We supply police bomb squads and need a remote-controlled tracked bomb disposal robot with an arm.
It must go where an officer would otherwise walk, and handle or disrupt a suspect object there.

1. **Volume:** 100 a year. We are a machining and sheet-metal shop. We cannot justify dies for metal or plastics, and can run two simple press moulds at most.
2. **Access:** pass a 700 mm clear doorway with the arm ahead and the gripper shut. Without the arm, and with anything that folds folded, be no longer than 950 mm.
3. **Mass:** 80 kg at most, ready to work, so that four people can lift it into a van.
4. **Driving:** 1.2 m/s on level ground. Climb public stairs with 170 mm risers and 295 mm goings, about 30°.
5. **Arm:** lift 5 kg at full reach ahead on level ground without tipping. Reach at least 1.1 m in front of the hull. Grip objects up to 180 mm wide, and turn them any number of times.
6. **Power failure:** the arm stays where it is and keeps its grip.
7. **Sight:** show the ground ahead, the gripper, the aim of a disrupter and the whole scene, over our existing 2.4 GHz console link. The scene camera looks from at least 950 mm up and lowers by at least 300 mm for the van.
8. **Firing:** five separately fired outlets on the arm, safe at rest. Whoever wires a charge must be able to prevent firing from where they stand.
9. **Supply:** 25.2 V nominal. Four hours' work on a charge, including half an hour of hard driving. Charge without removing the batteries.
10. **Emergency stop:** a button on the vehicle cuts every drive and the firing supply, but not the pictures. Use our stock 22 mm control units, which need 22.3 mm holes (IEC 60947-5-1).
11. **Weather:** work outdoors in steady rain.

**Design reasoning**

**What the brief asks of the machine**

The stair nosings lie √(170² + 295²) = 340 mm apart. The 5 kg load sits 1,383 mm from the shoulder and asks 5 × 9.81 × 1.383 = 68 Nm there. With the arm's own weight I estimate 184 Nm at the shoulder and 87 Nm at the elbow, still to be tested.

**Stairs and tipping**

1. **Two tracks with two flippers on the front axle.** The main axles are 557 mm apart, so the tracks alone sometimes rest on one nosing. With the flippers ahead the lower run is 557 + 366 = 923 mm long, which always covers two. A fixed track 681 mm between axles would also cover two and fit the length limit. But its front axle, at the same 101 mm height, would meet a 170 mm riser below the edge, and it would move the tipping line forward by 124 mm at most. The flippers fold back beside the tracks.

2. **Flippers as the arm's prop.** Swung forward, they move the tipping line about 366 mm ahead of the front axle. Even if the hull gave no counterweight, they would have to hold roughly 190 Nm. Their clutch slips at 220 Nm.

3. **One flipper drive with a clutch.** Both flippers share a 30 mm steel shaft and one worm gearbox. If the robot, at about 91 kg, drops on its flipper tips, the torque is at least 91 × 9.81 × 0.369 = 329 Nm. The worm set is rated at 280 Nm, so the clutch must slip first: 2 faces × 0.11 × 31 kN × 32 mm = 218 Nm. If one flipper takes all of that, the shaft's 22 mm square end sees about 100 MPa in torsion, which suits 42CrMo4. The gearbox rides on the shaft, and a rubber-bushed pin takes its torque, so the welded hull does not have to align it.

4. **Track drives.** Each has a 400 W motor and a 25:1 gearhead giving 18 Nm at 180 rpm. At the sprocket's 72.8 mm pitch radius that is 1.37 m/s and 2 × 18 / 0.0728 = 495 N. A 30° stair asks 91 × 9.81 × 0.5 = 446 N. The motors slide 6 mm in slots to tension the tracks.

**An arm that stays put**

5. **Worm joints.** A linear actuator on the shoulder has dead centres 180° apart, so a shoulder that swings 180° would end its travel with no lever. A worm gives 32:1 in one stage and lets the motor lie square to the joint. It costs efficiency: 190 Nm × 0.262 rad/s = 50 W out needs about 100 W at the worm, from a 200 W motor. Lead angles of 5.7° can creep under vibration, so each joint motor also has a spring brake.

| Joint | Rated / peak | Worm set's rating |
|---|---|---|
| Turret | 80 / 120 Nm | 140 Nm |
| Shoulder | 190 / 280 Nm | 280 Nm |
| Elbow | 95 / 140 Nm | 140 Nm |
| Wrist | 55 / 70 Nm | 70 Nm |

6. **Joint structure.** At the shoulder's peak the worm pushes with 280 / 0.048 = 5.8 kN, one way into an 8 mm cap on four M4 screws, the other way into the motor's flange. Nine M6 screws hold the case by friction: 9 × 6.2 kN × 0.15 × 39.25 mm = 329 Nm. Taper rollers carry the turret, shoulder and elbow; angular-contact bearings carry the wrist.

7. **Links.** The tubes are 6061, 45 mm across with 3 mm walls. The full 184 Nm gives 184,000 / 3,900 mm³ = 47 MPa. The links lie side by side, so the elbow folds past the upper arm.

8. **Gripper.** One worm turns two toothed sectors, so both fingers move together, and parallel links keep the tips square. The jaws open to 200 mm. Holding 5 kg at a friction of 0.3 takes 82 N a jaw; the rated drive gives 16 Nm / 0.124 m = 129 N. Vibration could loosen a grip that relies on the worm alone, so the grip motor has a spring brake of 0.1 Nm too. Even without friction, the drive's 72 Nm peak puts only 72 / (40 × 86) = 0.02 Nm on it. A slip ring behind the grip motor allows endless roll; the brake leaves 23 mm between the motor's tail and the ring's rotor, which a silicone tube bridges.

**Seeing while the arm works**

9. **A separate mast.** A camera on the elbow would sink to 402 mm when the upper arm reaches out level, just when the view matters. Three nested tubes at the rear corner put the tilt axis at 1,101 mm. Two stages slide down 180 mm each by hand. Key screws in closed grooves stop them at both ends.

**A dry hull and a safe supply**

10. **Welded 5052 hull.** A bolted box needs a gasket at every seam. The tub is 5 mm sheet and the deck 8 mm. Hatch lids land on the deck, which sets their 4 mm foam seals at 2.7 mm however hard the screws are tightened.

11. **Supply.** Two 25.2 V, 20 Ah packs hold 1,008 Wh. Half an hour with both tracks at 17 A takes 428 Wh, and four hours of computer, radio and cameras at 24 W take 96 Wh. That leaves about 480 Wh for easy driving and arm work.

12. **Stop and firing.** One contact of the stop button drops the pack relays and the other drops the main relay. Computer, radio and cameras are fed ahead of these. Each firing outlet is shorted at rest, and the firing supply passes through a plug on the forearm that the person wiring a charge takes along.

13. **Cables.** Power and signals run through hollow joint shafts with 18 to 26 mm bores. A slip ring takes the turret's turn. A coiled cord follows the mast.

**Making 100 a year without dies**

- **Hull sheet:** laser-cut and folded, then TIG welded. The axle bores are finished in line after welding, since heat moves the walls.
- **Nose, gear cases, link ends, hatch lids:** milled 6061. Deep rooms have corners of about 10 mm radius for a stout cutter. Both wheel-bearing seats of a joint share an axis, so the case's bores are cut in one set-up and the cap's seats in one chucking.
- **Joint shafts:** turned stainless 303 with a ground seal land, because the flange stands in the rain.
- **Arm and mast tubes:** sawn from drawn tube.
- **Tracks:** natural rubber pressed round an aramid ply. The main and flipper tracks use the two moulds.
- **Track guides and slide rails:** machined acetal, on which the track teeth can slide. The flipper wheels are acetal too.
- **Bought:** matched worm sets, gearmotors, bearings, seals, slip rings, packs, cameras, computer and radio.

**Assembly and service**

1. Weld and paint the hull.
2. Pass the flipper gearbox through the battery hatch, then fit its pin, motor and shaft.
3. Fit the track motors, housings, wheels and tracks, then the flippers.
4. Fit the electronics, turret, packs, rear hood and mast.
5. Build the shoulder, elbow and wrist joints on the bench. Bolt on the arm from the shoulder outward, threading the cable before each cover closes.
6. Fit the hand, gripper, turret motor, nose panel, lids and handles.

Track tension is set from outside: a jack screw pushes the drive housing, and a key reaches the motor screws through the wheel. Turn the arm aside before lifting out a pack.

**Check against the brief**

- **Volume and tooling:** met, with two press moulds.
- **Doorway:** met, 615 mm wide.
- **Length:** met, about 830 mm with the camera head at its worst angle.
- **Mass:** missed. The pieces add up to an estimated 91 kg, or 23 kg a person. The five worm sets of the flippers and arm joints alone weigh 5.6 kg. At least 11 kg must come off, plus what the disrupter's mount adds: the hull, gear cases and links weigh only about 27 kg by my estimate, so shafts, wheels, mast and bought parts must get lighter too, and the strength has to be worked out again. Until then the prototype goes into the van up a ramp, not by hand.
- **Speed:** met by calculation, 1.37 m/s.
- **Stairs:** to be tested. Rated thrust is only about a tenth above the slope's pull, before track losses. These and the balance on the slope have to be worked out before release. If the losses take more than that tenth, the gearheads need a higher ratio; up to 28:1 still gives 1.2 m/s.
- **Payload:** to be tested. The shoulder's margin is 184 against 190 Nm and the elbow's 87 against 95, both on estimated weights: if the arm turns out heavier, it must be lightened or get stronger drives. The flippers must be forward. Without them, the packs, track motors and tub hold (8.6 × 0.372 + 4.8 × 0.557 + 6.3 × 0.28) × 9.81 = 75 Nm about the front axle on level ground. The computer must therefore keep the arm's pull at the shoulder, worked out from the joint angles with 5 kg in the grip, under 60 Nm until the flippers' angle sensor shows them down ahead, and keep them there while the arm is out further. This lock isn't in the model yet; it has to be written and proved before release. The limit on a slope has still to be worked out.
- **Reach, opening, roll:** met, 1,309 mm ahead of the hull, 200 mm, endless.
- **Power failure:** to be tested. Brakes should hold both the arm and the grip. Without friction the shoulder's must hold 184 / (32 × 43) = 0.13 Nm; the torques of the turret's, shoulder's, elbow's and wrist's brakes, and of the flippers' that prop the arm, have still to be specified.
- **Sight:** four cameras. Height and lowering met, 1,101 and 360 mm; radio link to be tested, once the console's protocol is known.
- **Firing:** five outlets and the safety plug are there; the firing circuit is to be tested.
- **Supply:** 25.2 V and charging in place met; four hours to be tested.
- **Stop:** 22.3 mm holes met; the cut-off of every drive and the firing supply is to be tested, and so is that the pictures stay on.
- **Rain:** to be tested. The mast collars let water in, and it drains at the foot.
- **Disrupter:** missed. The forearm clamp carries the aiming camera but has no mount for the disrupter itself, which has still to be added. The recoil on clamp, joints and tipping has to be worked out first, and so has the weight: 0.8 kg at the clamp, 775 mm from the shoulder, uses up the 6 Nm that the shoulder has to spare at full load.

The model that follows has neither the lighter parts nor the disrupter's mount yet, and both hold up its release.

**Weak spots still open**

- The wrist's motor could give 80 Nm, and only its driver's current limit, set to 70 Nm, protects the worm set. Whether the set survives 80 Nm must be settled with its maker.
- Swinging the full load across a 30° slope takes 184 × sin 30° = 92 Nm, above the turret's rated 80. The limit on a slope must therefore also keep the arm's pull under 80 / sin 30° = 160 Nm there.
- Gear play at shoulder, elbow and wrist can add up to about 10 mm at the fingertips. The buyer has yet to say whether the work allows that.
- With the arm turned aside, the shoulder motor blocks a flipper's full turn, so the computer must swing the flippers only with the arm pointing ahead, and turn the turret only with the flippers lying low, ahead or folded back. That control has still to be added too.

design.py (build123d, millimetres) builds the pieces and their assembly, and ends with product, the parts list, where each made piece names the folder of its shop programs. Part 1 of 6:

FILE: design.py
"""Tracked bomb disposal robot: welded hull, two tracks, two flippers, a worm-driven arm and a camera mast."""
from collections import defaultdict
from contextlib import contextmanager
from functools import cache
from math import acos, asin, atan2, cos, degrees, hypot, pi, radians, sin, sqrt, tan
from types import SimpleNamespace

from build123d import *


# ---------------------------------------------------------------- sizes
LEAD_IN = 0.5
SLIP = 0.04  # play of a pilot, taken off the spigot
BOND = 0.1  # play of a bonded seat
TIGHT = 0.01  # interference of a bearing's seat, added to the shaft: within k6
PRESS = 0.02  # interference of a bearing's seat, taken off the bore: within N7
SHIM = 0.5  # a pack of DIN 988 rings, made up at assembly to set a play
GASKET, GASKET_GAP = 1, 0.85
THIN_GASKET, THIN_GAP = 0.5, 0.4
FOAM, FOAM_GAP = 4, 2.7  # closed-cell seals of the hatches: their squeeze takes up what the welded deck is out of flat
SEAL_CORD, SEAL_GROOVE = 2, (2.6, 1.55)  # O-ring in a face: width and depth of its groove
CLEAR = {3: 3.4, 4: 4.5, 5: 5.5, 6: 6.6, 8: 9}  # ISO 273, medium
SINK = {3: 6.8, 4: 9, 5: 11.2, 6: 13.5, 8: 18}  # for ISO 10642 heads
PITCH = {3: 0.5, 4: 0.7, 5: 0.8, 6: 1, 8: 1.25}
DOWEL_TIGHT, DOWEL_SLIP, DOWEL_FREE = 3.98, 4.02, 4.1

# Hull: y runs rearward from the front axle
HULL_HALF, BELLY_Z, DECK_Z = 200, 40, 205
TUB_T, TUB_BEND, DECK_T, TAIL_T = 5, 8, 8, 5
FLOOR_Z, WALL_X = BELLY_Z + TUB_T, HULL_HALF - TUB_T
NOSE_Y, NOSE_BACK, TAIL_Y = -105, -65, 645
NOSE_RIM, NOSE_POCKET, FACET_POCKET = 9, 27, 14  # the nose is hollowed from behind
NOSE_RELIEF, GEARBOX_SLIDE = (70, 58, 6), 12  # room for the flipper gearbox's worm cap, as it slides outward into its place
TAIL_STEP, TAIL_SLOPE, TAIL_KNEE_Z = 30, 40, 112  # the lower tail lies inside the tracks' outline, clear of kerbs and stairs
CHARGE_SOCKET = (165, 175)
HULL_VENT, VENT_THREAD, VENT_PITCH = (0, 180), 12, 1.5  # high on the tail, between the computer and the radio
FACET_IN, FACET_OUT, FACET_Z, FACET_DEPTH, NOSE_BEVEL = 57, 140, 143, 25, 12
PANEL_T, PANEL_BACK = 6, NOSE_Y - GASKET_GAP
PANEL_FACE = PANEL_BACK - PANEL_T
PANEL_SCREWS = [(s * x, z) for s in (1, -1) for x, z in ((27, 196), (66, 182), (101, 155), (135, 129), (178, 128), (178, 62), (106, 62), (35, 62))]
CAMERA_Z, BEZEL_D = 145, 60
LAMP_X, LAMP_Z, LAMP_W, LAMP_H, LAMP_SCREW, LAMP_BACK = 105, 94, 104, 17, 56, 3
RANGER_Z, RANGER_W, RANGER_H, RANGER_SCREW = 86, 30, 26, 21
GRILLE_X, GRILLE_Z, MICROPHONE = 73, 133, (39, 104)
BEZEL_SCREW, LENS_SCREW = 35, 25
BULKHEAD_X, BULKHEAD_END = 67, 85
FRONT_HATCH, BATTERY_HATCH, HOOD_HATCH = (140, 92, 216), (140, 250, 481), (186, 540, 622)  # half width, front, rear
RIM_W, RIM_H, RIM_PLAY = 4, 3, 2  # the upstand round each hatch
COVER_T, COVER_EDGE, COVER_SCREW, CLINCH_HOLE, GRIP_H = 8, 15, 10.5, 7.2, 9
HOOD_Y, HOOD_Z, HOOD_T, HOOD_WELL_X = 498, 218, 4, -112
HOOD_SCREWS = [(x, y) for x in (-184, -60, 60, 184) for y in (524, 638)]
HOOD_POCKETS = (-122, 0, 122)  # lighten it from below
PANEL_ROW_Y, MAST_X, ANTENNA_X, STOP_X, SWITCH_X, TOGGLE_X = 590, -157, 157, 35, -13, 101
BUTTON_HOLE = 22.3  # IEC 60947-5-1
RIDGE_X, RIDGE_TOP, HANDLE_W, HANDLE_T = 164, 248, 18, 9
HANDLE_X, RIDGE_SCREWS, HANDLE_FOOT_Z = HULL_HALF - HANDLE_W / 2, (84, 196), 160
RIDGE_POCKET = (14, 92, 36)  # lightens it from below
LUG_Y, LUG_T, LUG_SCREWS = 626, 8, [(615, 176), (633, 176)]

# Inside the hull
PACK_X, PACK_Y, PACK, PACK_POST = 70, 372, (126, 180, 112), 115
PACK_FRAME_SCREWS = [(x, PACK_Y + y) for x in (-100, 100) for y in (-98, 98)]
POWER_BOARD, POWER_Y, POWER_LIFT = (250, 110), 155, 10
POWER_SCREWS = [(x, y) for x in (-120, 0, 120) for y in (-50, 50)] + [(-80, 2), (80, 2)]
AMPLIFIER_X, AMPLIFIER_Y, AMPLIFIER = 165, 310, (42, 110, 48)
COMPUTER_X, RADIO_X, BOX_Z, COMPUTER, RADIO = -90, 75, 150, (150, 64, 42), (110, 64, 32)
BOX_SCREW = 40

# Running gear
AXLE_Z, WHEEL_R, CORD = 101, 88, 3
PLY_T, PLY_COVER = 1, 1  # the cord ply on the pitch line of a track
WHEEL_TEETH, DRIVE_TEETH, TIP_TEETH, TRACK_TEETH, FLIPPER_TEETH, TOOTH_R = 20, 16, 10, 57, 41, 5
DRIVE_R, TIP_R = ((WHEEL_R + CORD) * teeth / WHEEL_TEETH - CORD for teeth in (DRIVE_TEETH, TIP_TEETH))
WHEELBASE, FLIPPER_LENGTH, DRIVE_Z = 557, 369, AXLE_Z - WHEEL_R + DRIVE_R
TRACK_SLOPE = degrees(atan2(AXLE_Z - DRIVE_Z, WHEELBASE))
TRACK_X, TRACK_W, TRACK_RIB, TRACK_BLOCKS = 233, 56, 10, 124
FLIPPER_X, FLIPPER_W, FLIPPER_RIB, FLIPPER_RIBS = 283, 34, 6, 170
RIB_H = 6.5
PLATE_X, PLATE_T, SHAFT_D, SHAFT_SQUARE = 294, 8, 30, 22
IDLER_HUB, DRIVE_HUB = (226, 278), (228, 258)
AXLE_PILOT, AXLE_PCD, TRACK_MOTOR_PCD, WHEEL_PCD, TENSION_TRAVEL = 62, 79, 52, 68, 6
MOTOR_NOSE, TRACK_MOTOR_D, DRIVE_HOUSING_X, AXLE_SEAL = 28, 59, 223, 64
TENSIONER_Y, TENSIONER_T, TENSIONER_SCREW, JACK_LIFT = WHEELBASE - 84, 11, 11, 4.6
DRIVE_HOUSING_D, DRIVE_HUB_D, KEY_WAY, AXLE_BEARING_X = 82, 40, 11, 199
GUIDE_SCREWS, GUIDE_SCREW_Z = (-110, 0, 110), 68
FRAME_SCREWS = [(103, y) for y in (-36, -12, 12, 36)]
FRAME_X, FRAME_T = (93, 320), 18
RAIL_MIDDLE, RAIL_L, RAIL_T, RAIL_SCREWS = 198.5, 228, 6, (-90, 0, 90)
TIP_SCREWS = [(x, y) for x in (287, 310) for y in (-15, 15)]
TIP_BEARING, TIP_BEARINGS, TIP_SPACER = (12, 28, 8), (268, 281), 5
FLIPPER_GEAR_X, TORQUE_ARM, TORQUE_BUSH, TORQUE_PIN_PCD, TORQUE_FLANGE_T = 154, 92, (16, 32, 25), 30, 4
TORQUE_PIN_HOLE, TORQUE_PIN_ROOT = TORQUE_BUSH[0] + 0.5, 3  # the radius under the pin's flange lies in a countersink in the wall

TURRET_Y, TURRET_WORM_Z, SHOULDER_Z = -22, 253, 402
UPPER_ARM, FOREARM, FINGERTIP = 521, 539, 343
SHOULDER_WORM_Y = 81
TURRET_ANGLE, ARM_LEAN, FOREARM_DROP, WRIST_RISE, ROLL_ANGLE = 22, 1, 29.5, 4.5, 12
FLIPPER_RISE, PAN_ANGLE, TILT_ANGLE = 2, -42, 24
TUBE_D, TUBE_WALL, SPIGOT_L, SPIGOT_BORE, SPIGOT_SCREWS = 45, 3, 42, 25, (10, 26)
CABLE_WAY, HUB_BUSH = 24, (6, 5)
BASE_D, BASE_PCD, NECK_D, PEDESTAL_Z = 170, 150, 70, 320
V_RING, CAP_COLLAR, CAP_DRAIN = (6, 9), (84, 2), 3
TURRET_RING, TURRET_RING_PCD, RING_FLANGE_T, RING_STUB, RING_FLATS = (25, 70), 32, 2.5, (14, 14), 12
FORK_SCREWS = [(46, -8), (46, 8)]

# Worm joints. Each is drawn about its own axis z, output toward +z, worm at +y, motor toward +x
# The worm sets have standard centres. To DIN 3996 their flanks bear 365 to 420 MPa at the rated torques and 490 at most at the peaks,
# of 520 allowed without end; their roots bear 50 MPa at most, of 100
BACKLASH, SPUR_BACKLASH = 0.16, 0.08
SMALL = SimpleNamespace(family="Joint", wheel="Joint wheel", worm="Joint worm", module=2, teeth=30, centres=40, face=16, thread=15, rating=70,
                        hub=12, shaft=30, bore=18, key=(8, 5, 20), key_depth=3.1, number="7906", bearing=(30, 47, 9), shim=37, seal=(35, 42, 4), room=68,
                        r=46, back=-30, top=26, cap_d=92, cap_top=33, cap_pcd=80, cap_screws=(6, 0), cap_screw=4,
                        flange=(54, 28, 37), bolts=(43, 6, 5), bolt_start=0, ring=48, nut=(45, 7),
                        joint_pcd=68, joint_bolts=(5, 5), joint_dowel=4, joint_wall=6)
MEDIUM = SimpleNamespace(family="Elbow", wheel="Medium wheel", worm="Elbow worm", module=2.5, teeth=30, centres=50, face=20, thread=18, rating=140,
                         hub=12, shaft=40, bore=26, key=(12, 6, 22), key_depth=3.9, number="32908", bearing=(40, 62, 15), shim=50, seal=(45, 55, 4), room=83,
                         r=51, back=-33, top=26, cap_d=102, cap_top=34, cap_pcd=92, cap_screws=(6, 0), cap_screw=4,
                         flange=(64, 33, 42), bolts=(54, 8, 5), bolt_start=22.5, ring=56, nut=(58, 9),
                         joint_pcd=79, joint_bolts=(7, 5), joint_dowel=4, joint_wall=6)
LARGE = SimpleNamespace(family="Shoulder", wheel="Shoulder wheel", worm="Large worm", module=3, teeth=32, centres=63, face=24, thread=22, rating=280,
                        hub=19, shaft=45, bore=26, key=(14, 9, 32), key_depth=5.5, number="32909", bearing=(45, 68, 15), shim=55, seal=(50, 62, 7), room=105,
                        r=64, back=-42, top=30, cap_d=128, cap_top=47, cap_pcd=116, cap_screws=(8, 22.5), cap_screw=5,
                        flange=(80, 43, 52), bolts=(64, 8, 6), bolt_start=22.5, ring=64, nut=(65, 10),
                        joint_pcd=78.5, joint_bolts=(9, 6), joint_dowel=6, joint_wall=8)
JOINT_ARC = 222  # that a case's screws span. At a friction of 0.15 they hold 330 Nm at the shoulder, 187 at the elbow and 115 at the wrist
TURRET = SimpleNamespace(**{**vars(MEDIUM), "family": "Turret", "worm": "Turret worm", "r": 55, "cap_d": 114, "cap_top": 40, "cap_pcd": 97, "bolts": (54, 8, 6)})
FLIPPER = SimpleNamespace(**{**vars(LARGE), "worm": "Flipper worm", "r": 58, "back": -46, "top": 31, "ring": 48, "sole": -54.5})
GRIP = SimpleNamespace(module=1.5, teeth=40, centres=40, face=16, thread=12, rating=36)  # each sector's flanks bear 250 MPa rated and 370 at the peak
LINING, CLUTCH_SPRING, CLUTCH_NUT = (46, 82, 2), (46, 90, 3.5), (65, 10)  # 31 kN on two greased faces: the clutch slips at 220 Nm
CLUTCH_RIDGE, CLUTCH_DISH = (60, 66, 1.7), 0.6  # the ridge on which the spring presses, and the cone that is left in the spring
CLUTCH_PLATE_T, CLUTCH_FLATS, CLUTCH_SHOULDER, CLUTCH_THREAD, CLUTCH_JOURNAL = 5, 41, -36, (-35.5, -23.5), 26
THIN_BEARING, AXLE_BEARING = (40, 52, 7), (30, 55, 13)
SEAL_SPACER_X = AXLE_BEARING_X + AXLE_BEARING[2]
WORM_NOSE_BEARING, WORM_TAIL_BEARING, WORM_SEAT, WORM_BLOCK, WORM_SCREW = (12, 37, 12), (20, 37, 12), 37, 26, 22
WORM_CAP_T = 8  # it takes the worm's thrust
TAIL_RELIEF, FLANGE_SINK = (32, 1.5), 7  # only the tail bearing's outer ring touches what is behind it
WORM_WASHER = (12, 18, 1.2)  # the 7301 asks for a shoulder of 17.6
GEARHEAD_D, GEARHEAD_PILOT, GEARHEAD_PCD, GEARHEAD_SHAFT = 42, 25, 35, 12  # 42 mm planetary gearhead
MOTOR_FLANGE_D, MOTOR_FLANGE_FLATS, MOTOR_FLANGE_T, COLLAR_T, SLEEVE_D, SLEEVE_BORE, LEAD_Z = 72, 60, 10, 12, 54, 50, -23
SHOULDER_SLEEVE, ELBOW_SLEEVE, WRIST_SLEEVE = 322, 250, 240  # from the joint's axis to the end of the tube
STAY_W, BAND_T, BAND_EAR, BAND_SCREW, BAND_GAP = 22, 2.5, 33, 28.5, 0.5
JOINT_BOARD, BOARD_X, BOARD_SCREW, BOARD_LIFT, PCB = (68, 32), -4, 29, 4, 1.6
MAGNET_GAP = 1  # from a magnet ring to the edge of its joint board
HEAD_BACK, HEAD_TUBE_Z, HEAD_WALL = -80, -56, 6
FOREARM_HUB = SimpleNamespace(joint=MEDIUM, r=44, neck=46, low=35, high=83, boss=60)
SHOULDER_HUB = SimpleNamespace(joint=LARGE, r=66, neck=68, low=48, high=100, boss=0)
PEDESTAL_HALF, PEDESTAL_SLOPE, PEDESTAL_TOE, PEDESTAL_FLOOR = 51, 30, -45, 7
PEDESTAL_PANEL, PANEL_SINK = [(-25, -70, 5), (29, -70, 5), (29, -8, 5), (11, -8, 5)], 1
TRANSFER_TEETH, TRANSFER_ANGLE, TRANSFER_DEPTH = 40, 26, 26
TURRET_SCREWS, NECK_PILOT, WRIST_PILOT = (15, -45, -135, 165), 34, 30

# Hand: -x runs from the wrist axis to the fingertips
LOBE, HAND_R, HAND_RIM, HAND_ROOM, HAND_OFFSET = 36, 30, 35, 23, 72
HAND_FRONT, HAND_REAR, HAND_WEB, HAND_NOSE, HAND_PLATE = -53, 65, 30, -100, 4
HAND_SCREWS = [(y, z) for y in (-25, 25) for z in (-23, 23)]
HAND_DOWELS = [(0, s * (LOBE + 26.5)) for s in (1, -1)]
ROLL_TEETH, PINION_TEETH, ROLL_GEAR, ROLL_FLOOR, ROLL_MOTOR_X, BARREL_SHOULDER = 50, 22, (-67, -59), -69, -49, -70
SMALL_SHAFT, SMALL_KEY, SMALL_BORE, SMALL_KEYWAY = 8, 3, 8.05, 5.4  # 32 mm planetary gearhead
PINION_BUSH, WORM_BUSH, BUSH_FLANGE, BUSH_JOURNAL = (14, 16, 5), (14, 16, 8), (22, 1), 13.96  # ISO 3547
PALM_BACK, PALM_SEAT, PALM_FLOOR, PALM_HALF, LINK_HALF, TANG_HALF = -101, -103, -110, 15, 10, 5
PALM_SCREWS = [(y, z) for y in (-13.5, 13.5) for z in (-6.3, 6.3)]
PIVOT_X, PIVOT_STEP, LINK, LINK_W, FINGER_SHUT, FINGER_SWING, DRIVE_PIN = -140, (-4, 22), 124, 14, 14.4, 48, 15
BRIDGE_X, BRIDGE_T, WORM_ROOM, WORM_FLOAT = -166, 10, 24, 0.1
STALK_Z, STALK_PIVOT, STALK_SOCKET, STALK_SCREWS, WRIST_CAMERA_DIP = 64, (-51, 119), -4, (-19, 8), 17

# On the forearm: -x runs from the elbow axis to the wrist
PORT_BOX, PORT_TOP, PORT_STEP, PORT_SCREWS, PORT_CABLE_X = (-212, -80), 62, 42, (-92, -207), -186
PORT_SKIRT, PORT_CABLE_D = 8, 16  # the skirt lies on the tube all round
PORT_FLAT, PORT_BOARD_Z, PORT_BOARD_SCREWS = 4.2, PORT_TOP - 8, [(-104, -12), (-149.5, 12)]
SAFETY_PLUG = (-203, -22, 33.5)
PORTS = [(-106 - 14.5 * k, 7 * (-1) ** k) for k in range(5)]
CLAMP_X, CLAMP_L, CLAMP_HALF, CLAMP_KNOBS, CLAMP_KNOB_Z = -254, 78, 32, (-12, 20), 24.5
CLAMP_SCREWS = [(x, y) for x in (-30, 30) for y in (-27, 27)]

# Mast and camera head
MAST_TUBES = [(80, 2.5, 224, 521), (74, 2.5, 440, 745), (68, 2.5, 665, 968)]  # diameter, wall, from, to
MAST_FOOT_PCD, COLLAR_H = 54, 26
MAST_TRAVEL, MAST_GROOVE, DOG_POINT, GUIDE_TAPE = 180, (5.6, 1.2), (5.5, 4), (0.5, 15)
FOOT_DRAIN = (9, 3)
COILED_CORD, COIL_R, COIL_TURNS, COIL_SPAN = 5, 24, 10, (270, 850)
PAN_Z, PAN_BODY_Z, TILT_Z, PAN_TOP = 971, 1015, 1101, 1131
PAN_LEFT, PAN_RIGHT, PAN_HALF, PAN_BEVEL = -53, 28, 28, 10
SERVO_D, SERVO_L, SERVO_PCD, SERVO_SHAFT, SERVO_SEAL, NECK_CAP_T = 42, 36, 34, 18, (18, 24, 3), 4
ZOOM_X, ZOOM_W, ZOOM_FRONT, ZOOM_REAR, ZOOM_HALF = 42, 46, -48, 80, 27

UP, DOWN, LEFT, RIGHT, FORE, AFT = (0, 0, 1), (0, 0, -1), (-1, 0, 0), (1, 0, 0), (0, -1, 0), (0, 1, 0)
ALU, SHEET, HARD_ALU = "aluminium 6061-T6", "aluminium 5052-H32", "aluminium 7075-T6"
STEEL, STAINLESS, BRONZE, ACETAL = "alloy steel 42CrMo4", "stainless steel 303", "phosphor bronze", "acetal (POM)"
SPONGE = "foam"  # closed-cell EPDM, self-adhesive
BLUE, BLACK, GREY, TREAD = "#1c56b8 paint", "#1b1c1f anodised", "#37383b anodised", "#2b2b2c rubber"

# ---------------------------------------------------------------- the list of pieces
PIECES = {}


def made(material, finish, **more):
    """Lists the piece that a make_ function builds as made in the shop."""
    def listed(maker):
        folder = maker.__name__.removeprefix("make_")
        PIECES[folder.replace("_", " ").capitalize()] = {"folder": folder, "material": material, "finish": finish, **more}
        return cache(maker)
    return listed


def bought(what, grams, finish="black paint", material="aluminium", **more):
    """Lists the piece that a make_ function builds as bought."""
    def listed(maker):
        name = maker.__name__.removeprefix("make_").replace("_", " ").capitalize()
        PIECES[name] = {"bought": what, "grams": grams, "finish": finish, "material": material, **more}
        return cache(maker)
    return listed


def tapped(points, d, depth, way=UP, pitch=None, male=False):
    """Threads that start at the points, on a face that looks along way."""
    return [{"male": male, "d": d, "pitch": pitch or PITCH[d], "from": list(p), "to": list(Vector(p) - Vector(way) * depth)} for p in points]


# ---------------------------------------------------------------- sketches and features
ABOVE, BELOW = (Align.CENTER, Align.CENTER, Align.MIN), (Align.CENTER, Align.CENTER, Align.MAX)
CENTRE = [(0, 0)]


def polar(r, angle, centre=(0, 0)):
    return centre[0] + r * cos(radians(angle)), centre[1] + r * sin(radians(angle))


def bolt_circle(d, count, start=0, centre=(0, 0)):
    return [polar(d / 2, start + 360 * k / count, centre) for k in range(count)]


def at_x(spots, x):
    return [(x, y, z) for y, z in spots]


def at_y(spots, y):
    return [(x, y, z) for x, z in spots]


def at_z(spots, z):
    return [(x, y, z) for x, y in spots]


def outline(*corners):
    """A sketch through corners (u, v) or (u, v, radius)."""
    points, turns = [Vector(c[0], c[1]) for c in corners], []
    for k, (corner, point) in enumerate(zip(corners, points)):
        back, on = (points[k - 1] - point).normalized(), (points[(k + 1) % len(points)] - point).normalized()
        r, half = corner[2] if len(corner) > 2 else 0, radians(back.get_angle(on)) / 2
        turns.append([point + back * r / tan(half), point + (back + on).normalized() * (r / sin(half) - r), point + on * r / tan(half)] if r else [point])
    with BuildSketch() as sketch:
        with BuildLine():
            for last, turn in zip(turns[-1:] + turns, turns):
                if (turn[0] - last[-1]).length > 1e-6:
                    Line(last[-1], turn[0])
                if len(turn) > 1:
                    ThreePointArc(*turn)
        make_face()
    return sketch.sketch


def symmetric(*corners):
    """An outline from its upper half, mirrored in the u axis."""
    return outline(*corners, *[(c[0], -c[1], *c[2:]) for c in reversed(corners) if c[1]])


def oblong(u0, u1, v0, v1, r=0):
    return outline((u0, v0, r), (u1, v0, r), (u1, v1, r), (u0, v1, r))


def centred(w, h, r=0, at=(0, 0)):
    return oblong(at[0] - w / 2, at[0] + w / 2, at[1] - h / 2, at[1] + h / 2, r)


def discs(d, spots=CENTRE):
    with BuildSketch() as sketch:
        with Locations(*spots):
            Circle(d / 2)
    return sketch.sketch


def blended(r, *shapes):
    """The sketches joined, with a radius wherever their outlines cross."""
    own = [Vector(v) for shape in shapes for v in shape.vertices()]
    with BuildSketch() as sketch:
        for shape in shapes:
            add(shape)
        crossings = [v for v in sketch.vertices() if min((Vector(v) - p).length for p in own) > 1e-3]
        if r:
            fillet(crossings, r)
    return sketch.sketch


def pad(sketch, start, end, along="Z", mode=Mode.ADD):
    """Extrudes a sketch between two places on an axis; its u, v are y, z along X and x, z along Y."""
    plane, way = {"X": (Plane.YZ.offset(start), RIGHT), "Y": (Plane.XZ.offset(-start), AFT), "Z": (Plane.XY.offset(start), UP)}[along]
    extrude(plane * sketch, amount=end - start, dir=way, mode=mode)


def pocket(sketch, start, end, along="Z"):
    pad(sketch, start, end, along, Mode.SUBTRACT)


def bosses(points, d, height, way=UP):
    with Locations(*[Plane(p, z_dir=way) for p in points]):
        Cylinder(d / 2, height, align=ABOVE)


def holes(points, d, depth, way=UP, counterbore=None, countersink=None):
    """Holes into the face that looks along way. Those of a thread's nominal size are tapped."""
    with Locations(*[Plane(p, z_dir=way) for p in points]):
        Cylinder(d / 2, depth, align=BELOW, mode=Mode.SUBTRACT)
        if counterbore:
            Cylinder(counterbore[0] / 2, counterbore[1], align=BELOW, mode=Mode.SUBTRACT)
        if countersink:
            Cone(d / 2, countersink / 2, (countersink - d) / 2, align=BELOW, mode=Mode.SUBTRACT)


def seat(point, d, depth, way=UP):
    """A bore with a lead-in."""
    holes([point], d, depth, way, countersink=d + 2 * LEAD_IN)


def turned(start, outside, inside=(), edge=LEAD_IN, plane=Plane.XY, mode=Mode.ADD):
    """Revolves steps (diameter, up to) about the plane's normal, from start on; outer corners are chamfered."""
    def stairs(steps):
        ends = [start, *[to for _, to in steps]]
        return [Vector(d / 2, z) for k, (d, to) in enumerate(steps) for z in (ends[k], to)]
    ring, section = stairs(outside) + stairs(inside or [(0, outside[-1][1])])[::-1], []
    for k, point in enumerate(ring):
        back, on = ring[k - 1] - point, ring[(k + 1) % len(ring)] - point
        cut = edge if point.X and on.cross(back).Z > 0 and min(back.length, on.length) > 2.5 * edge else 0
        section += [point + back.normalized() * cut, point + on.normalized() * cut] if cut else [point]
    revolve(plane * (Plane.XZ * outline(*[(p.X, p.Y) for p in section])), Axis(plane.origin, plane.z_dir), mode=mode)


def rim(builder, axis, end=-1):
    """The outer edges of the part's last face along the axis, or of its first."""
    return builder.faces().filter_by(axis).sort_by(axis)[end].outer_wire().edges()


def gear_outline(module, teeth, backlash, phase=0):
    """Involute teeth of 20 degrees, the first at the phase angle."""
    pitch_r = module * teeth / 2
    base, root, tip = pitch_r * cos(radians(20)), pitch_r - 1.25 * module, pitch_r + module

    def half_angle(r):
        involute = lambda a: tan(a) - a
        return degrees((pi * module / 2 - backlash) / (2 * pitch_r) + involute(radians(20)) - involute(acos(min(base / r, 1))))
    radii = (max(base, root), pitch_r, tip)
    with BuildSketch() as sketch:
        with BuildLine():
            for k in range(teeth):
                middle = phase + 360 * k / teeth
                rise, fall = ([polar(r, middle + s * half_angle(r)) for r in radii] for s in (-1, 1))
                ThreePointArc(*rise)
                Line(rise[2], fall[2])
                ThreePointArc(*fall)
                feet = [polar(root, middle + a) for a in (-half_angle(root), half_angle(root), 360 / teeth - half_angle(root))]
                Line(feet[1], feet[2])
                if root < base:
                    Line(feet[0], rise[0])
                    Line(feet[1], fall[0])
        make_face()
    return sketch.sketch


def worm_d(size):
    return 2 * size.centres - size.module * size.teeth


@cache
def throated_rim(module, teeth, centres, face):
    """A worm wheel whose teeth wrap round a right-handed worm at +y, where a gap stands."""
    pitch_r = module * teeth / 2
    worm_r, outer_r = centres - pitch_r, pitch_r + 1.25 * module

    def flank(r, z, side):
        """The farthest point to that side which the hob's thread reaches at the radius r, as it rolls past."""
        lowest, reach = centres - sqrt((worm_r + 1.25 * module) ** 2 - z * z), []
        for y in (lowest + (r - lowest) * k / 40 for k in range(40)):
            thread = pi * module / 4 - (hypot(centres - y, z) - worm_r) * tan(radians(20)) - side * module / 2 * atan2(z, centres - y)
            reach.append((thread + BACKLASH / 2) / pitch_r + abs(acos(y / r) - sqrt(r * r - y * y) / pitch_r))
        return polar(r, 90 - side * degrees(max(reach)))
    with BuildPart() as gap:
        for z in (k * (face + 0.4) / 6 for k in range(-3, 4)):
            root = centres - sqrt((worm_r + 1.15 * module) ** 2 - z * z)
            right, left = ([flank(root + (outer_r + 0.2 - root) * k / 4, z, side) for k in range(5)] for side in (1, -1))
            with BuildSketch(Plane.XY.offset(z)):
                with BuildLine():
                    Spline(*right)
                    Line(right[-1], left[-1])
                    Spline(*left[::-1])
                    Line(left[0], right[0])
                make_face()
        loft()
    with BuildPart() as wheel:
        Cylinder(outer_r, face)
        Torus(centres, worm_r - module, mode=Mode.SUBTRACT)
        with PolarLocations(0, teeth):
            add(gap.part, mode=Mode.SUBTRACT)
    return wheel.part


def worm_groove(size, half_length):
    """Cuts a single right-handed thread along z; its groove crosses the +x axis."""
    m, lead, r = size.module, pi * size.module, worm_d(size) / 2
    turns = int(half_length / lead) + 2
    section = Plane.XZ * symmetric((r - 1.25 * m, lead / 4 - 1.25 * m * tan(radians(20))), (r + 1.2 * m, lead / 4 + 1.2 * m * tan(radians(20)))).face()
    one_turn = Solid.sweep(section, Edge.make_helix(lead, lead, r), is_frenet=True)
    for k in range(-turns, turns):
        add(Pos(0, 0, k * lead) * one_turn, mode=Mode.SUBTRACT)


def belt_loop(r0, r1, length):
    """The outline round two circles, the second one at length along u."""
    leave = degrees(acos((r0 - r1) / length))
    far = (length, 0)
    with BuildSketch() as sketch:
        with BuildLine():
            ThreePointArc(polar(r0, leave), (-r0, 0), polar(r0, -leave))
            Line(polar(r0, -leave), polar(r1, -leave, far))
            ThreePointArc(polar(r1, -leave, far), (length + r1, 0), polar(r1, leave, far))
            Line(polar(r1, leave, far), polar(r0, leave))
        make_face()
    return sketch.sketch


def along_belt(r0, r1, length, count, shift=0):
    """Evenly spaced places round such a loop, each with its u pointing outward."""
    leave = acos((r0 - r1) / length)
    wrap, run = r0 * (pi - leave), length * sin(leave)
    half, places = wrap + run + r1 * leave, []
    for k in range(count):
        s = 2 * half * (k + shift) / count
        side, s = (1, s) if s <= half else (-1, 2 * half - s)
        angle = pi - min(s, wrap) / r0 - max(s - wrap - run, 0) / r1
        share = min(max(s - wrap, 0), run) / run
        places.append(Location(polar(r0 + (r1 - r0) * share, side * degrees(angle), (length * share, 0)), side * degrees(angle)))
    return places


# ---------------------------------------------------------------- hull
def hull_section(top, inset=0):
    half, r = HULL_HALF - inset, TUB_BEND + TUB_T - inset
    return outline((-half, BELLY_Z + inset, r), (half, BELLY_Z + inset, r), (half, top), (-half, top))


def tail_line(out=0):
    """The corners y, z of the tub's rear edge, or of a face so far behind it."""
    y, knee = TAIL_Y + out, TAIL_KNEE_Z - out * tan(radians(TAIL_SLOPE / 2))
    return [(y - TAIL_STEP, BELLY_Z), (y - TAIL_STEP, knee - TAIL_STEP / tan(radians(TAIL_SLOPE)), TUB_BEND + TAIL_T - out), (y, knee, TUB_BEND + out), (y, DECK_Z - DECK_T)]


def both_sides(*corners):
    """An outline from its right half, mirrored in the v axis."""
    return outline(*corners, *[(-c[0], *c[1:]) for c in reversed(corners)])


def panel_outline():
    return both_sides((186, 54, 4), (186, 137, 4), (FACET_OUT, 137, 12), (52, 203, 8))


def nose_opening():
    return both_sides((171, 70, 9), (171, 119, 9), (131, 119, 4), (45, 188, 12))


def hatch_screws(hatch):
    x, front, rear = hatch[0] + COVER_SCREW, hatch[1] - COVER_SCREW, hatch[2] + COVER_SCREW
    return [(u, v) for u in (-x, -x / 3, x / 3, x) for v in (front, rear)] + [(u, (front + rear) / 2) for u in (-x, x)]


def hatch_outline(hatch, margin=0, r=None):
    half, front, rear = hatch
    return oblong(-half - margin, half + margin, front - margin, rear + margin, r or 6 + margin)


def seal_band(hatch, play=0):
    """What a lid keeps free over a hatch's rim."""
    return hatch_outline(hatch, RIM_W + RIM_PLAY - play) - hatch_outline(hatch, play - RIM_PLAY)


AXLE_SCREWS = bolt_circle(AXLE_PCD, 6)
TRACK_MOTOR_SCREWS = bolt_circle(TRACK_MOTOR_PCD, 4, 45)
BASE_SCREWS = bolt_circle(BASE_PCD, 8, 0, (0, TURRET_Y))
TORQUE_PIN_SCREWS = bolt_circle(TORQUE_PIN_PCD, 4, 45)
AMPLIFIER_SCREWS = [(0, -BOX_SCREW), (0, BOX_SCREW)]
BOX_SCREWS = [(-BOX_SCREW, 0), (BOX_SCREW, 0)]
BELLY_SCREWS = [(s * AMPLIFIER_X, AMPLIFIER_Y + y) for s in (1, -1) for _, y in AMPLIFIER_SCREWS]
TAIL_SCREWS = [(middle + x, BOX_Z) for middle in (COMPUTER_X, RADIO_X) for x, _ in BOX_SCREWS]
TURRET_GLAND = (-100, 56)
GRIP_SCREWS = [(35, 430), (35, 466)]


@made(SHEET, BLUE)
def make_tub():
    with BuildPart() as tub:
        pad(hull_section(DECK_Z - DECK_T), NOSE_BACK, TAIL_Y, "Y")
        pocket(hull_section(DECK_Z, TUB_T), NOSE_BACK, TAIL_Y, "Y")
        walls = (-HULL_HALF, HULL_HALF, "X")
        pad(outline((NOSE_BACK, BELLY_Z), *tail_line(), (NOSE_BACK, DECK_Z - DECK_T)), *walls, Mode.INTERSECT)
        pocket(discs(AXLE_PILOT, [(0, AXLE_Z)]), *walls)
        pocket(discs(5, [(y, AXLE_Z + z) for y, z in AXLE_SCREWS]), *walls)
        for (y, z), width in [((0, 0), MOTOR_NOSE + 0.5), *[(spot, CLEAR[5]) for spot in TRACK_MOTOR_SCREWS]]:  # the track motors slide to tension the tracks
            pocket(centred(width + TENSION_TRAVEL, width, width / 2, (WHEELBASE + y, DRIVE_Z + z)), *walls)
        pocket(discs(5, [(TENSIONER_Y, DRIVE_Z + s * TENSIONER_SCREW) for s in (1, -1)]), *walls)
        pocket(discs(5, [(WHEELBASE / 2 + y, GUIDE_SCREW_Z) for y in GUIDE_SCREWS]), *walls)
        pocket(discs(8, LUG_SCREWS), *walls)
        holes(at_z([(x, POWER_Y + y) for x, y in POWER_SCREWS], FLOOR_Z), 3, TUB_T)
        holes(at_z(PACK_FRAME_SCREWS, FLOOR_Z), 4, TUB_T)
        holes([(0, PACK_Y, BELLY_Z)], CLEAR[6], TUB_T, DOWN, countersink=SINK[6])
        holes([(HULL_HALF, TORQUE_ARM, AXLE_Z)], TORQUE_PIN_HOLE, TUB_T, RIGHT, countersink=TORQUE_PIN_HOLE + 2 * TORQUE_PIN_ROOT)
        holes([(HULL_HALF, TORQUE_ARM + y, AXLE_Z + z) for y, z in TORQUE_PIN_SCREWS], 5, TUB_T, RIGHT)
        holes(at_z(BELLY_SCREWS, BELLY_Z), CLEAR[4], TUB_T, DOWN, countersink=SINK[4])
    return tub.part


@made(SHEET, BLUE, threads=tapped(at_y([HULL_VENT], TAIL_Y + TAIL_T), VENT_THREAD, TAIL_T, AFT, VENT_PITCH))
def make_tail_plate():
    with BuildPart() as plate:
        pad(outline(*tail_line(), *tail_line(TAIL_T)[::-1]), -HULL_HALF, HULL_HALF, "X")
        pad(hull_section(DECK_Z - DECK_T), TAIL_Y - TAIL_STEP, TAIL_Y + TAIL_T, "Y", Mode.INTERSECT)
        holes(at_y([CHARGE_SOCKET], TAIL_Y + TAIL_T), 16.2, TAIL_T, AFT)
        holes(at_y([HULL_VENT], TAIL_Y + TAIL_T), VENT_THREAD, TAIL_T, AFT)
        holes(at_y(TAIL_SCREWS, TAIL_Y + TAIL_T), CLEAR[4], TAIL_T, AFT, countersink=SINK[4])
    return plate.part


@made(SHEET, BLUE)
def make_bulkhead():
    with BuildPart() as plate:
        pad(oblong(NOSE_BACK, BULKHEAD_END, FLOOR_Z, DECK_Z - DECK_T), -TUB_T / 2, TUB_T / 2, "X")
        pocket(oblong(-40, 55, 70, 170, 25), -TUB_T / 2, TUB_T / 2, "X")
    return plate.part


@made(SHEET, BLUE, threads=tapped(at_z([TURRET_GLAND], DECK_Z), 12, DECK_T, pitch=1.5))
def make_deck():
    with BuildPart() as deck:
        through = (DECK_Z - DECK_T, DECK_Z)
        pad(oblong(-HULL_HALF, HULL_HALF, NOSE_BACK, TAIL_Y + TAIL_T), *through)
        for hatch in (FRONT_HATCH, BATTERY_HATCH, HOOD_HATCH):
            pocket(hatch_outline(hatch), *through)
        pocket(oblong(-63, 32, TURRET_Y - 38, TURRET_Y + 42, 6), *through)
        holes(at_z(hatch_screws(FRONT_HATCH) + hatch_screws(BATTERY_HATCH), DECK_Z), CLINCH_HOLE, DECK_T)
        holes([(x, TURRET_Y + y, DECK_Z) for x, y in FORK_SCREWS], CLEAR[4], DECK_T, countersink=SINK[4])
        holes(at_z(HOOD_SCREWS + [(s * HANDLE_X, y) for s in (1, -1) for y in RIDGE_SCREWS], DECK_Z), 6, DECK_T)
        holes(at_z([p for p in BASE_SCREWS if p[1] > NOSE_BACK], DECK_Z), 8, DECK_T)
        holes(at_z([TURRET_GLAND], DECK_Z), 12, DECK_T)
    return deck.part


def facet_y(z):
    return NOSE_Y + FACET_DEPTH * (z - FACET_Z) / (DECK_Z - FACET_Z)


def facet_normal(side):
    """Of the triangle on that side of the nose, or with side 0 of the slopes beyond the triangles."""
    return Vector(side * FACET_DEPTH / (FACET_OUT - FACET_IN), -1, FACET_DEPTH / (DECK_Z - FACET_Z)).normalized()


def facet_wedge(side):
    with BuildPart() as wedge:
        pad(outline((facet_y(FACET_Z - 5), FACET_Z - 5), (facet_y(DECK_Z + 5), DECK_Z + 5), (NOSE_Y - 10, DECK_Z + 5)), 0, side * (HULL_HALF + 5), "X")
        split(bisect_by=Plane((side * FACET_OUT, NOSE_Y, FACET_Z), z_dir=facet_normal(side)), keep=Keep.TOP)
    return wedge.part


@made(ALU, BLUE)
def make_nose():
    with BuildPart() as nose:
        pad(hull_section(DECK_Z), NOSE_Y, NOSE_BACK, "Y")
        chamfer(rim(nose, Axis.Y, 0).sort_by(Axis.Z)[:-1], NOSE_BEVEL)
        for side in (1, -1):
            add(facet_wedge(side), mode=Mode.SUBTRACT)
        pocket(nose_opening(), NOSE_Y, NOSE_BACK, "Y")
        half = HULL_HALF - NOSE_RIM
        pocket(oblong(-half, half, BELLY_Z + NOSE_RIM, FACET_Z + 5, 11), NOSE_BACK - NOSE_POCKET, NOSE_BACK, "Y")
        pocket(oblong(11 - half, half - 11, FACET_Z - 10, DECK_Z - 17, 11), NOSE_BACK - FACET_POCKET, NOSE_BACK, "Y")
        pocket(centred(*NOSE_RELIEF[:2], 6.5, (FLIPPER_GEAR_X - GEARBOX_SLIDE / 2, AXLE_Z + FLIPPER.centres)), NOSE_BACK - NOSE_RELIEF[2], NOSE_BACK, "Y")
        holes(at_y(PANEL_SCREWS, NOSE_Y), 4, 10, FORE)
        holes(at_y([(s * HANDLE_X, HANDLE_FOOT_Z) for s in (1, -1)], NOSE_Y), 6, 27, FORE)
        holes(at_z([p for p in BASE_SCREWS if p[1] < NOSE_BACK], DECK_Z), 8, 13.5)
    return nose.part


@made(ALU, BLUE)
def make_nose_panel():
    with BuildPart() as panel:
        through = (PANEL_FACE, PANEL_BACK, "Y")
        pad(panel_outline(), *through)
        chamfer(rim(panel, Axis.Y, 0), 3)
        seat((0, PANEL_BACK, CAMERA_Z), BEZEL_D, PANEL_T, AFT)
        pocket(centred(RANGER_W, RANGER_H, 3.5, (0, RANGER_Z)), *through)
        for side in (1, -1):
            pocket(centred(LAMP_W, LAMP_H, 3.5, (side * LAMP_X, LAMP_Z)), *through)
            holes([(side * GRILLE_X, PANEL_FACE, GRILLE_Z)], 20, 1, FORE)
            behind = [(side * LAMP_X - LAMP_SCREW, LAMP_Z), (side * LAMP_X + LAMP_SCREW, LAMP_Z), (side * RANGER_SCREW, RANGER_Z), (side * BEZEL_SCREW, CAMERA_Z)]
            holes(at_y(behind, PANEL_BACK), 3, 5, AFT)
        pocket(discs(2.5, [(-GRILLE_X, GRILLE_Z), *bolt_circle(12, 8, 0, (-GRILLE_X, GRILLE_Z))]), *through)
        holes(at_y([MICROPHONE], PANEL_FACE), 11, 1, FORE)  # blind seat for an optional microphone
        holes(at_y(PANEL_SCREWS, PANEL_FACE), CLEAR[4], PANEL_T, FORE)
    return panel.part


@made("rubber EPDM", "black rubber")
def make_nose_gasket():
    with BuildPart() as gasket:
        through = (NOSE_Y - GASKET, NOSE_Y, "Y")
        pad(panel_outline(), *through)
        pocket(nose_opening(), *through)
        pocket(discs(CLEAR[4], PANEL_SCREWS), *through)
    return gasket.part


@made(ALU, BLACK)
def make_lamp_body():
    """z points forward from the back of the nose panel."""
    with BuildPart() as body:
        pad(centred(LAMP_W + 18, LAMP_H + 6, 4), -LAMP_BACK, 0)
        pad(centred(LAMP_W - 0.3, LAMP_H - 0.3, 3.5), 0, PANEL_T + 0.5)
        pocket(centred(LAMP_W - 8, LAMP_H - 8, 2.5), PANEL_T - 1.5, PANEL_T + 0.5)
        pocket(centred(LAMP_W - 12, LAMP_H - 10, 3.5), -LAMP_BACK, PANEL_T)
        holes([(s * LAMP_SCREW, 0, 0) for s in (1, -1)], CLEAR[3], LAMP_BACK)
    return body.part


@made("acrylic", "#e6e2d4 plastic")
def make_lamp_window():
    with BuildPart() as window:
        pad(centred(LAMP_W - 8.3, LAMP_H - 8.3, 2.5), 0, 2)
    return window.part


@made("FR4", "white")
def make_lamp_board():
    with BuildPart() as board:
        pad(centred(LAMP_W + 18, LAMP_H + 6), 0, PCB)
        holes([(s * LAMP_SCREW, 0, PCB) for s in (1, -1)], 3.2, PCB)
    return board.part


@made(ALU, "#55565a anodised")
def make_camera_bezel():
    with BuildPart() as bezel:
        turned(-6, [(78, 0), (BEZEL_D - BOND, PANEL_T + 1)], [(42, 2), (52, PANEL_T + 1)])
        holes([(s * BEZEL_SCREW, 0, -6) for s in (1, -1)], CLEAR[3], 6, DOWN, counterbore=(6.2, 1.3))
        holes([(0, s * LENS_SCREW, -6) for s in (1, -1)], 3, 6.5, DOWN)
    return bezel.part


@made("acrylic", "clear")
def make_camera_window():
    with BuildPart() as window:
        pad(discs(51.7), 0, 2)
    return window.part


def hatch_rim(hatch):
    with BuildPart() as frame:
        pad(hatch_outline(hatch, RIM_W), 0, RIM_H)
        pocket(hatch_outline(hatch), 0, RIM_H)
    return frame.part


@made(SHEET, BLUE)
def make_front_rim():
    return hatch_rim(FRONT_HATCH)


@made(SHEET, BLUE)
def make_battery_rim():
    return hatch_rim(BATTERY_HATCH)


@made(SHEET, BLUE)
def make_hood_rim():
    return hatch_rim(HOOD_HATCH)


def hatch_cover(hatch):
    """Its skirt goes over the rim and lands on the deck, which sets the seal's squeeze."""
    with BuildPart() as cover:
        pad(hatch_outline(hatch, COVER_EDGE, 5), 0, COVER_T)
        pocket(hatch_outline(hatch, RIM_W + RIM_PLAY), 0, RIM_H + FOAM_GAP)
        holes(at_z(hatch_screws(hatch) + (GRIP_SCREWS if hatch is BATTERY_HATCH else []), COVER_T), CLEAR[4], COVER_T)
    return cover.part


@made(ALU, BLUE)
def make_front_cover():
    return hatch_cover(FRONT_HATCH)


@made(ALU, BLUE)
def make_battery_cover():
    return hatch_cover(BATTERY_HATCH)


def hatch_gasket(hatch):
    with BuildPart() as gasket:
        pad(seal_band(hatch, 0.5), 0, FOAM)
    return gasket.part


@made(SPONGE, "black rubber")
def make_front_gasket():
    return hatch_gasket(FRONT_HATCH)


@made(SPONGE, "black rubber")
def make_battery_gasket():
    return hatch_gasket(BATTERY_HATCH)


@made(SPONGE, "black rubber")
def make_hood_gasket():
    return hatch_gasket(HOOD_HATCH)


@made(ALU, BLACK)
def make_cover_grip():
    (x, front), (_, rear) = GRIP_SCREWS
    with BuildPart() as grip:
        pad(oblong(x - 11, x + 11, front - 9, rear + 9, 6), 0, GRIP_H)
        chamfer(rim(grip, Axis.Z), 2)
        holes(at_z(GRIP_SCREWS, 0), 4, GRIP_H, DOWN)
    return grip.part


def hood_outline():
    return oblong(-HULL_HALF, HULL_HALF, HOOD_Y, TAIL_Y + TAIL_T, 6)


MAST_FOOT_SCREWS = bolt_circle(MAST_FOOT_PCD, 4, 45)
GUARD_SCREWS = [(0, -12), (0, 12)]


@made(ALU, BLUE, threads=tapped([(MAST_X, PANEL_ROW_Y, HOOD_Z)], 12, HOOD_Z - DECK_Z, pitch=1.5))
def make_rear_hood():
    half, front, rear = HOOD_HATCH
    with BuildPart() as hood:
        pad(hood_outline(), DECK_Z, HOOD_Z)
        chamfer(rim(hood, Axis.Z), 5)
        pocket(seal_band(HOOD_HATCH), DECK_Z, DECK_Z + RIM_H + FOAM_GAP)
        pocket(oblong(HOOD_WELL_X, half, front, rear, 6), DECK_Z, DECK_Z + RIM_H + FOAM_GAP)
        pocket(oblong(HOOD_WELL_X, half - 3, front + 3, rear - 3, 11), DECK_Z, HOOD_Z - HOOD_T)
        for x in HOOD_POCKETS:
            pocket(centred(96, 24, 11, (x, HOOD_Y + 19)), DECK_Z, HOOD_Z - HOOD_T)
        holes(at_z(HOOD_SCREWS, HOOD_Z), CLEAR[6], 15, counterbore=(11, 6))
        for x, d in ((MAST_X, 12), (SWITCH_X, BUTTON_HOLE), (STOP_X, BUTTON_HOLE), (TOGGLE_X, 12.2), (ANTENNA_X, 16.2)):
            holes([(x, PANEL_ROW_Y, HOOD_Z)], d, 15)
        holes([(MAST_X + x, PANEL_ROW_Y + y, DECK_Z) for x, y in MAST_FOOT_SCREWS], CLEAR[6], 15, DOWN, counterbore=(11, HOOD_Z - 8 - DECK_Z))
        holes([(TOGGLE_X, PANEL_ROW_Y + y, HOOD_Z) for _, y in GUARD_SCREWS], 3, HOOD_T)
    return hood.part


@made(ALU, BLUE)
def make_toggle_guard():
    with BuildPart() as guard:
        pad(both_sides((17, 0), (17, 5), (7, 20, 5)), -18, 18, "X")
        pocket(centred(28, 40), 2, 20)
        holes([(0, 0, 2)], 12.2, 2)
        holes(at_z(GUARD_SCREWS, 2), CLEAR[3], 2)
    return guard.part


def ridge(side):
    with BuildPart() as block:
        pad(outline((22, DECK_Z), (214, DECK_Z), (208, RIDGE_TOP, 3), (60, RIDGE_TOP, 3)), side * RIDGE_X, side * HULL_HALF, "X")
        for web in (((44, 210, 5), (132, 210, 5), (72, 245, 5)), ((98, 242, 5), (158, 208, 5), (204, 242, 5))):
            pocket(outline(*web), side * RIDGE_X, side * (RIDGE_X + 16), "X")
        (width, length, depth), y = RIDGE_POCKET, sum(RIDGE_SCREWS) / 2
        pocket(centred(width, length, width / 2 - 0.5, (side * (HANDLE_X - 1), y)), DECK_Z, DECK_Z + depth)
        holes([(side * HANDLE_X, y, RIDGE_TOP) for y in RIDGE_SCREWS], CLEAR[6], RIDGE_TOP - DECK_Z)
    return block.part


@made(ALU, BLUE)
def make_right_ridge():
    return ridge(1)


@made(ALU, BLUE)
def make_left_ridge():
    return ridge(-1)


HANDLE_SEAT_Y = facet_y(HANDLE_FOOT_Z) - 7


@made(ALU, GREY)
def make_handle():
    top, foot, knee, leg = RIDGE_TOP + HANDLE_T, FACET_Z + 5, RIDGE_TOP - 7, 12
    with BuildPart() as handle:
        pad(outline((facet_y(foot), foot), (facet_y(knee), knee, 7), (58, RIDGE_TOP, 20), (206, RIDGE_TOP), (206, top, 3), (58, top, 20),
                    (facet_y(knee + HANDLE_T) - leg, knee + HANDLE_T, 8), (facet_y(foot) - leg, foot, 2)), -HANDLE_W / 2, HANDLE_W / 2, "X")
        chamfer(rim(handle, Axis.X) + rim(handle, Axis.X, 0), 1)
        holes([(0, y, top) for y in RIDGE_SCREWS], CLEAR[6], HANDLE_T, counterbore=(11, 4.5))
        holes([(0, HANDLE_SEAT_Y - 10, HANDLE_FOOT_Z)], CLEAR[6], 22, FORE, counterbore=(11, 10))
    return handle.part


@made(SHEET, BLUE)
def make_lifting_lug():
    with BuildPart() as lug:
        through = (-LUG_T / 2, LUG_T / 2, "X")
        pad(outline((LUG_Y - 26, 163, 5), (LUG_Y + 21, 163, 5), (LUG_Y + 16, 236, 15), (LUG_Y - 16, 236, 15)), *through)
        pocket(discs(16, [(LUG_Y, 220)]), *through)
        pocket(discs(CLEAR[8], LUG_SCREWS), *through)
    return lug.part

@made(ACETAL, "black plastic")
def make_pack_frame():
    with BuildPart() as frame:
        pad(centred(278, PACK[1] + 32, 4, (0, PACK_Y)), 0, 5)
        for side in (1, -1):
            pocket(centred(PACK[0] + 0.6, PACK[1] + 0.6, 6, (side * PACK_X, PACK_Y)), 0, 5)
        pocket(centred(16, 16, 0, (0, PACK_Y)), 0, 5)
        holes(at_z(PACK_FRAME_SCREWS, 5), CLEAR[4], 5)
    return frame.part


@made(SHEET, "aluminium")
def make_pack_bar():
    with BuildPart() as bar:
        pad(centred(2 * PACK_X + 40, 30, 8), 0, 5)
        holes([(0, 0, 5)], CLEAR[6], 5)
    return bar.part


@made("FR4", "green")
def make_power_board():
    with BuildPart() as board:
        pad(centred(*POWER_BOARD), 0, PCB)
        holes(at_z(POWER_SCREWS, PCB), 3.2, PCB)
    return board.part


# ---------------------------------------------------------------- running gear: z runs outward along the axle from the middle of the hull
@made(ALU, BLACK)
def make_axle_housing():
    with BuildPart() as housing:
        turned(WALL_X, [(AXLE_PILOT - SLIP, HULL_HALF), (92, 207), (66, 222)], [(48, AXLE_BEARING_X), (AXLE_BEARING[1] - PRESS, 222)])
        pocket(discs(AXLE_SEAL + 2 * SEAL_GROOVE[0]) - discs(AXLE_SEAL), HULL_HALF, HULL_HALF + SEAL_GROOVE[1])
        holes(at_z(AXLE_SCREWS, 207), CLEAR[5], 7)
    return housing.part


def drive_seal_line(offset=0):
    """Round the slots in the wall, wherever the motor is set."""
    return centred(63 + 2 * offset, 51 + 2 * offset, 9 + offset)


@made(ALU, BLACK)
def make_drive_housing():
    with BuildPart() as housing:
        turned(HULL_HALF, [(DRIVE_HOUSING_D, DRIVE_HOUSING_X)], [(MOTOR_NOSE, 202.5), (36, 203), (42 - PRESS, DRIVE_HOUSING_X)])
        pocket(drive_seal_line(SEAL_GROOVE[0] / 2) - drive_seal_line(-SEAL_GROOVE[0] / 2), HULL_HALF, HULL_HALF + SEAL_GROOVE[1])
        pocket(discs(CLEAR[5], TRACK_MOTOR_SCREWS), HULL_HALF, DRIVE_HOUSING_X)
    return housing.part


def spacer(d, bore, start, end):
    with BuildPart() as ring:
        turned(start, [(d, end)], [(bore, end)])
    return ring.part


@made(STAINLESS, "stainless steel")
def make_drive_spacer():
    return spacer(26, 20.1, 215, DRIVE_HUB[0])


@made(STAINLESS, "stainless steel")
def make_seal_spacer():
    """The lip seal runs on it; an O-ring in its inboard end seals it on the shaft and makes it turn with it"""
    width, depth = SEAL_GROOVE
    with BuildPart() as ring:
        turned(SEAL_SPACER_X, [(38, IDLER_HUB[0])], [(SHAFT_D + 2 * depth, SEAL_SPACER_X + width), (SHAFT_D + 0.1, IDLER_HUB[0])])
    return ring.part


@made(ALU, "aluminium")
def make_bearing_spacer():
    return spacer(37, SHAFT_D + 0.2, IDLER_HUB[0] + AXLE_BEARING[2], IDLER_HUB[1] - AXLE_BEARING[2])


@made(ALU, BLACK)
def make_outer_spacer():
    return spacer(37, SHAFT_D + 0.2, IDLER_HUB[1], PLATE_X - 2 * SHIM)


@made(ALU, BLACK)
def make_tensioner_block():
    """On the outside of the wall: its jack screw passes behind the drive wheel and pushes the drive housing."""
    with BuildPart() as block:
        pad(centred(16, 34, 3), HULL_HALF, HULL_HALF + TENSIONER_T)
        holes([(0, s * TENSIONER_SCREW, HULL_HALF + TENSIONER_T) for s in (1, -1)], CLEAR[5], TENSIONER_T)
        holes([(-8, 0, HULL_HALF + JACK_LIFT)], 5, 16, LEFT)
    return block.part


@made(STEEL, "blackened steel")
def make_torque_pin():
    """Passes the wall and keeps the flipper gearbox, which rides on its shaft, from turning."""
    with BuildPart() as pin:
        turned(FLIPPER_GEAR_X + FLIPPER.top - TORQUE_BUSH[2], [(TORQUE_BUSH[0] + TIGHT, HULL_HALF), (42, HULL_HALF + TORQUE_FLANGE_T)], edge=1)
        fillet(pin.faces().filter_by(Axis.Z).sort_by(Axis.Z)[1].inner_wires()[0].edges(), TORQUE_PIN_ROOT)
        holes(at_z(TORQUE_PIN_SCREWS, HULL_HALF + TORQUE_FLANGE_T), CLEAR[5], TORQUE_FLANGE_T)
    return pin.part


def sprocket_rim(r, teeth, middle, rib, start, end):
    """The groove for a track's guide rib, and the flutes for its teeth."""
    turned(middle - rib / 2 - 0.5, [(2 * r + 2, middle + rib / 2 + 0.5)], [(2 * (r - RIB_H - 0.5), middle + rib / 2 + 0.5)], edge=0, mode=Mode.SUBTRACT)
    pocket(discs(2 * TOOTH_R + 1, bolt_circle(2 * r, teeth)), start, end)


def spoke_windows(inner, outer, start, end, phase=0):
    for k in range(8):
        pocket(Rot(0, 0, phase + 45 * k) * symmetric((inner, inner * tan(pi / 8) - 4, 6.5), (outer, outer * tan(pi / 8) - 4, 8.5)), start, end)


WHEEL_FACES, WHEEL_WEB, WHEEL_RIM = (TRACK_X - 25, TRACK_X + 25), (230, 236), 11


def main_wheel(r, teeth, hub_d, hub):
    dish = 2 * (r - WHEEL_RIM)
    turned(WHEEL_FACES[0], [(2 * r, WHEEL_FACES[1])], [(dish, WHEEL_WEB[0]), (hub_d - 4, WHEEL_WEB[1]), (dish, WHEEL_FACES[1])], edge=0)
    turned(hub[0], [(hub_d, hub[1])])
    sprocket_rim(r, teeth, TRACK_X, TRACK_RIB, *WHEEL_FACES)


@made(ALU, BLACK)
def make_drive_wheel():
    with BuildPart() as wheel:
        main_wheel(DRIVE_R, DRIVE_TEETH, DRIVE_HUB_D, DRIVE_HUB)
        spoke_windows(29, 53, *WHEEL_WEB, -180 / DRIVE_TEETH)
        for angle in range(45, 360, 90):  # a key reaches the motor's four screws through these, to lock the track's tension
            pocket(Rot(0, 0, angle - 180 / DRIVE_TEETH) * oblong((TRACK_MOTOR_PCD - KEY_WAY) / 2, 42, -KEY_WAY / 2, KEY_WAY / 2, KEY_WAY / 2), *WHEEL_WEB)
        seat((0, 0, DRIVE_HUB[0]), 20.02, 30, DOWN)
        pocket(oblong(0, 12.8, -3, 3), *DRIVE_HUB)  # DIN 6885
    return wheel.part


@made(ALU, BLACK)
def make_idler_wheel():
    with BuildPart() as wheel:
        main_wheel(WHEEL_R, WHEEL_TEETH, 80, IDLER_HUB)
        spoke_windows(45, 70, *WHEEL_WEB)
        pocket(discs(49), *IDLER_HUB)
        for z, way in zip(IDLER_HUB, (DOWN, UP)):
            seat((0, 0, z), AXLE_BEARING[1] - PRESS, AXLE_BEARING[2], way)
        holes(at_z(bolt_circle(WHEEL_PCD, 6), IDLER_HUB[1]), 5, 13)
    return wheel.part


FLIPPER_FACES = (FLIPPER_X - 16, PLATE_X - 1)


@made(ACETAL, "black plastic")
def make_flipper_wheel():
    with BuildPart() as wheel:
        turned(FLIPPER_FACES[0], [(2 * WHEEL_R, FLIPPER_FACES[1])], [(150, 275), (80.2, IDLER_HUB[1]), (48, 285), (150, FLIPPER_FACES[1])])
        sprocket_rim(WHEEL_R, WHEEL_TEETH, FLIPPER_X, FLIPPER_RIB, *FLIPPER_FACES)
        spoke_windows(45, 69, 275, 285)
        holes(at_z(bolt_circle(WHEEL_PCD, 6), 285), CLEAR[5], 7)
    return wheel.part


@made(ACETAL, "black plastic")
def make_tip_wheel():
    """A shoulder between its two bearings keeps it on them."""
    bore = TIP_BEARING[1] - 0.08
    with BuildPart() as wheel:
        turned(FLIPPER_FACES[0], [(2 * TIP_R, FLIPPER_FACES[1])], [(bore, TIP_BEARINGS[1] - TIP_SPACER), (24, TIP_BEARINGS[1]), (bore, FLIPPER_FACES[1])])
        sprocket_rim(TIP_R, TIP_TEETH, FLIPPER_X, FLIPPER_RIB, *FLIPPER_FACES)
    return wheel.part


@made(STAINLESS, "stainless steel")
def make_tip_axle():
    with BuildPart() as axle:
        turned(TIP_BEARINGS[0] - 2.5, [(16, TIP_BEARINGS[0]), (TIP_BEARING[0], PLATE_X - 0.5)])
        holes([(0, 0, PLATE_X - 0.5)], 6, 14)
    return axle.part


@made(ALU, BLACK)
def make_tip_spacer():
    return spacer(16.5, 12.2, 0, TIP_SPACER)


def cord_ply(r1, length, width, mode=Mode.ADD):
    """It stands on its edge in the mould."""
    outer, inner = (belt_loop(WHEEL_R + CORD + s * PLY_T / 2, r1 + CORD + s * PLY_T / 2, length) for s in (1, -1))
    pad(outer - inner, -width / 2, width / 2 - PLY_COVER, mode=mode)
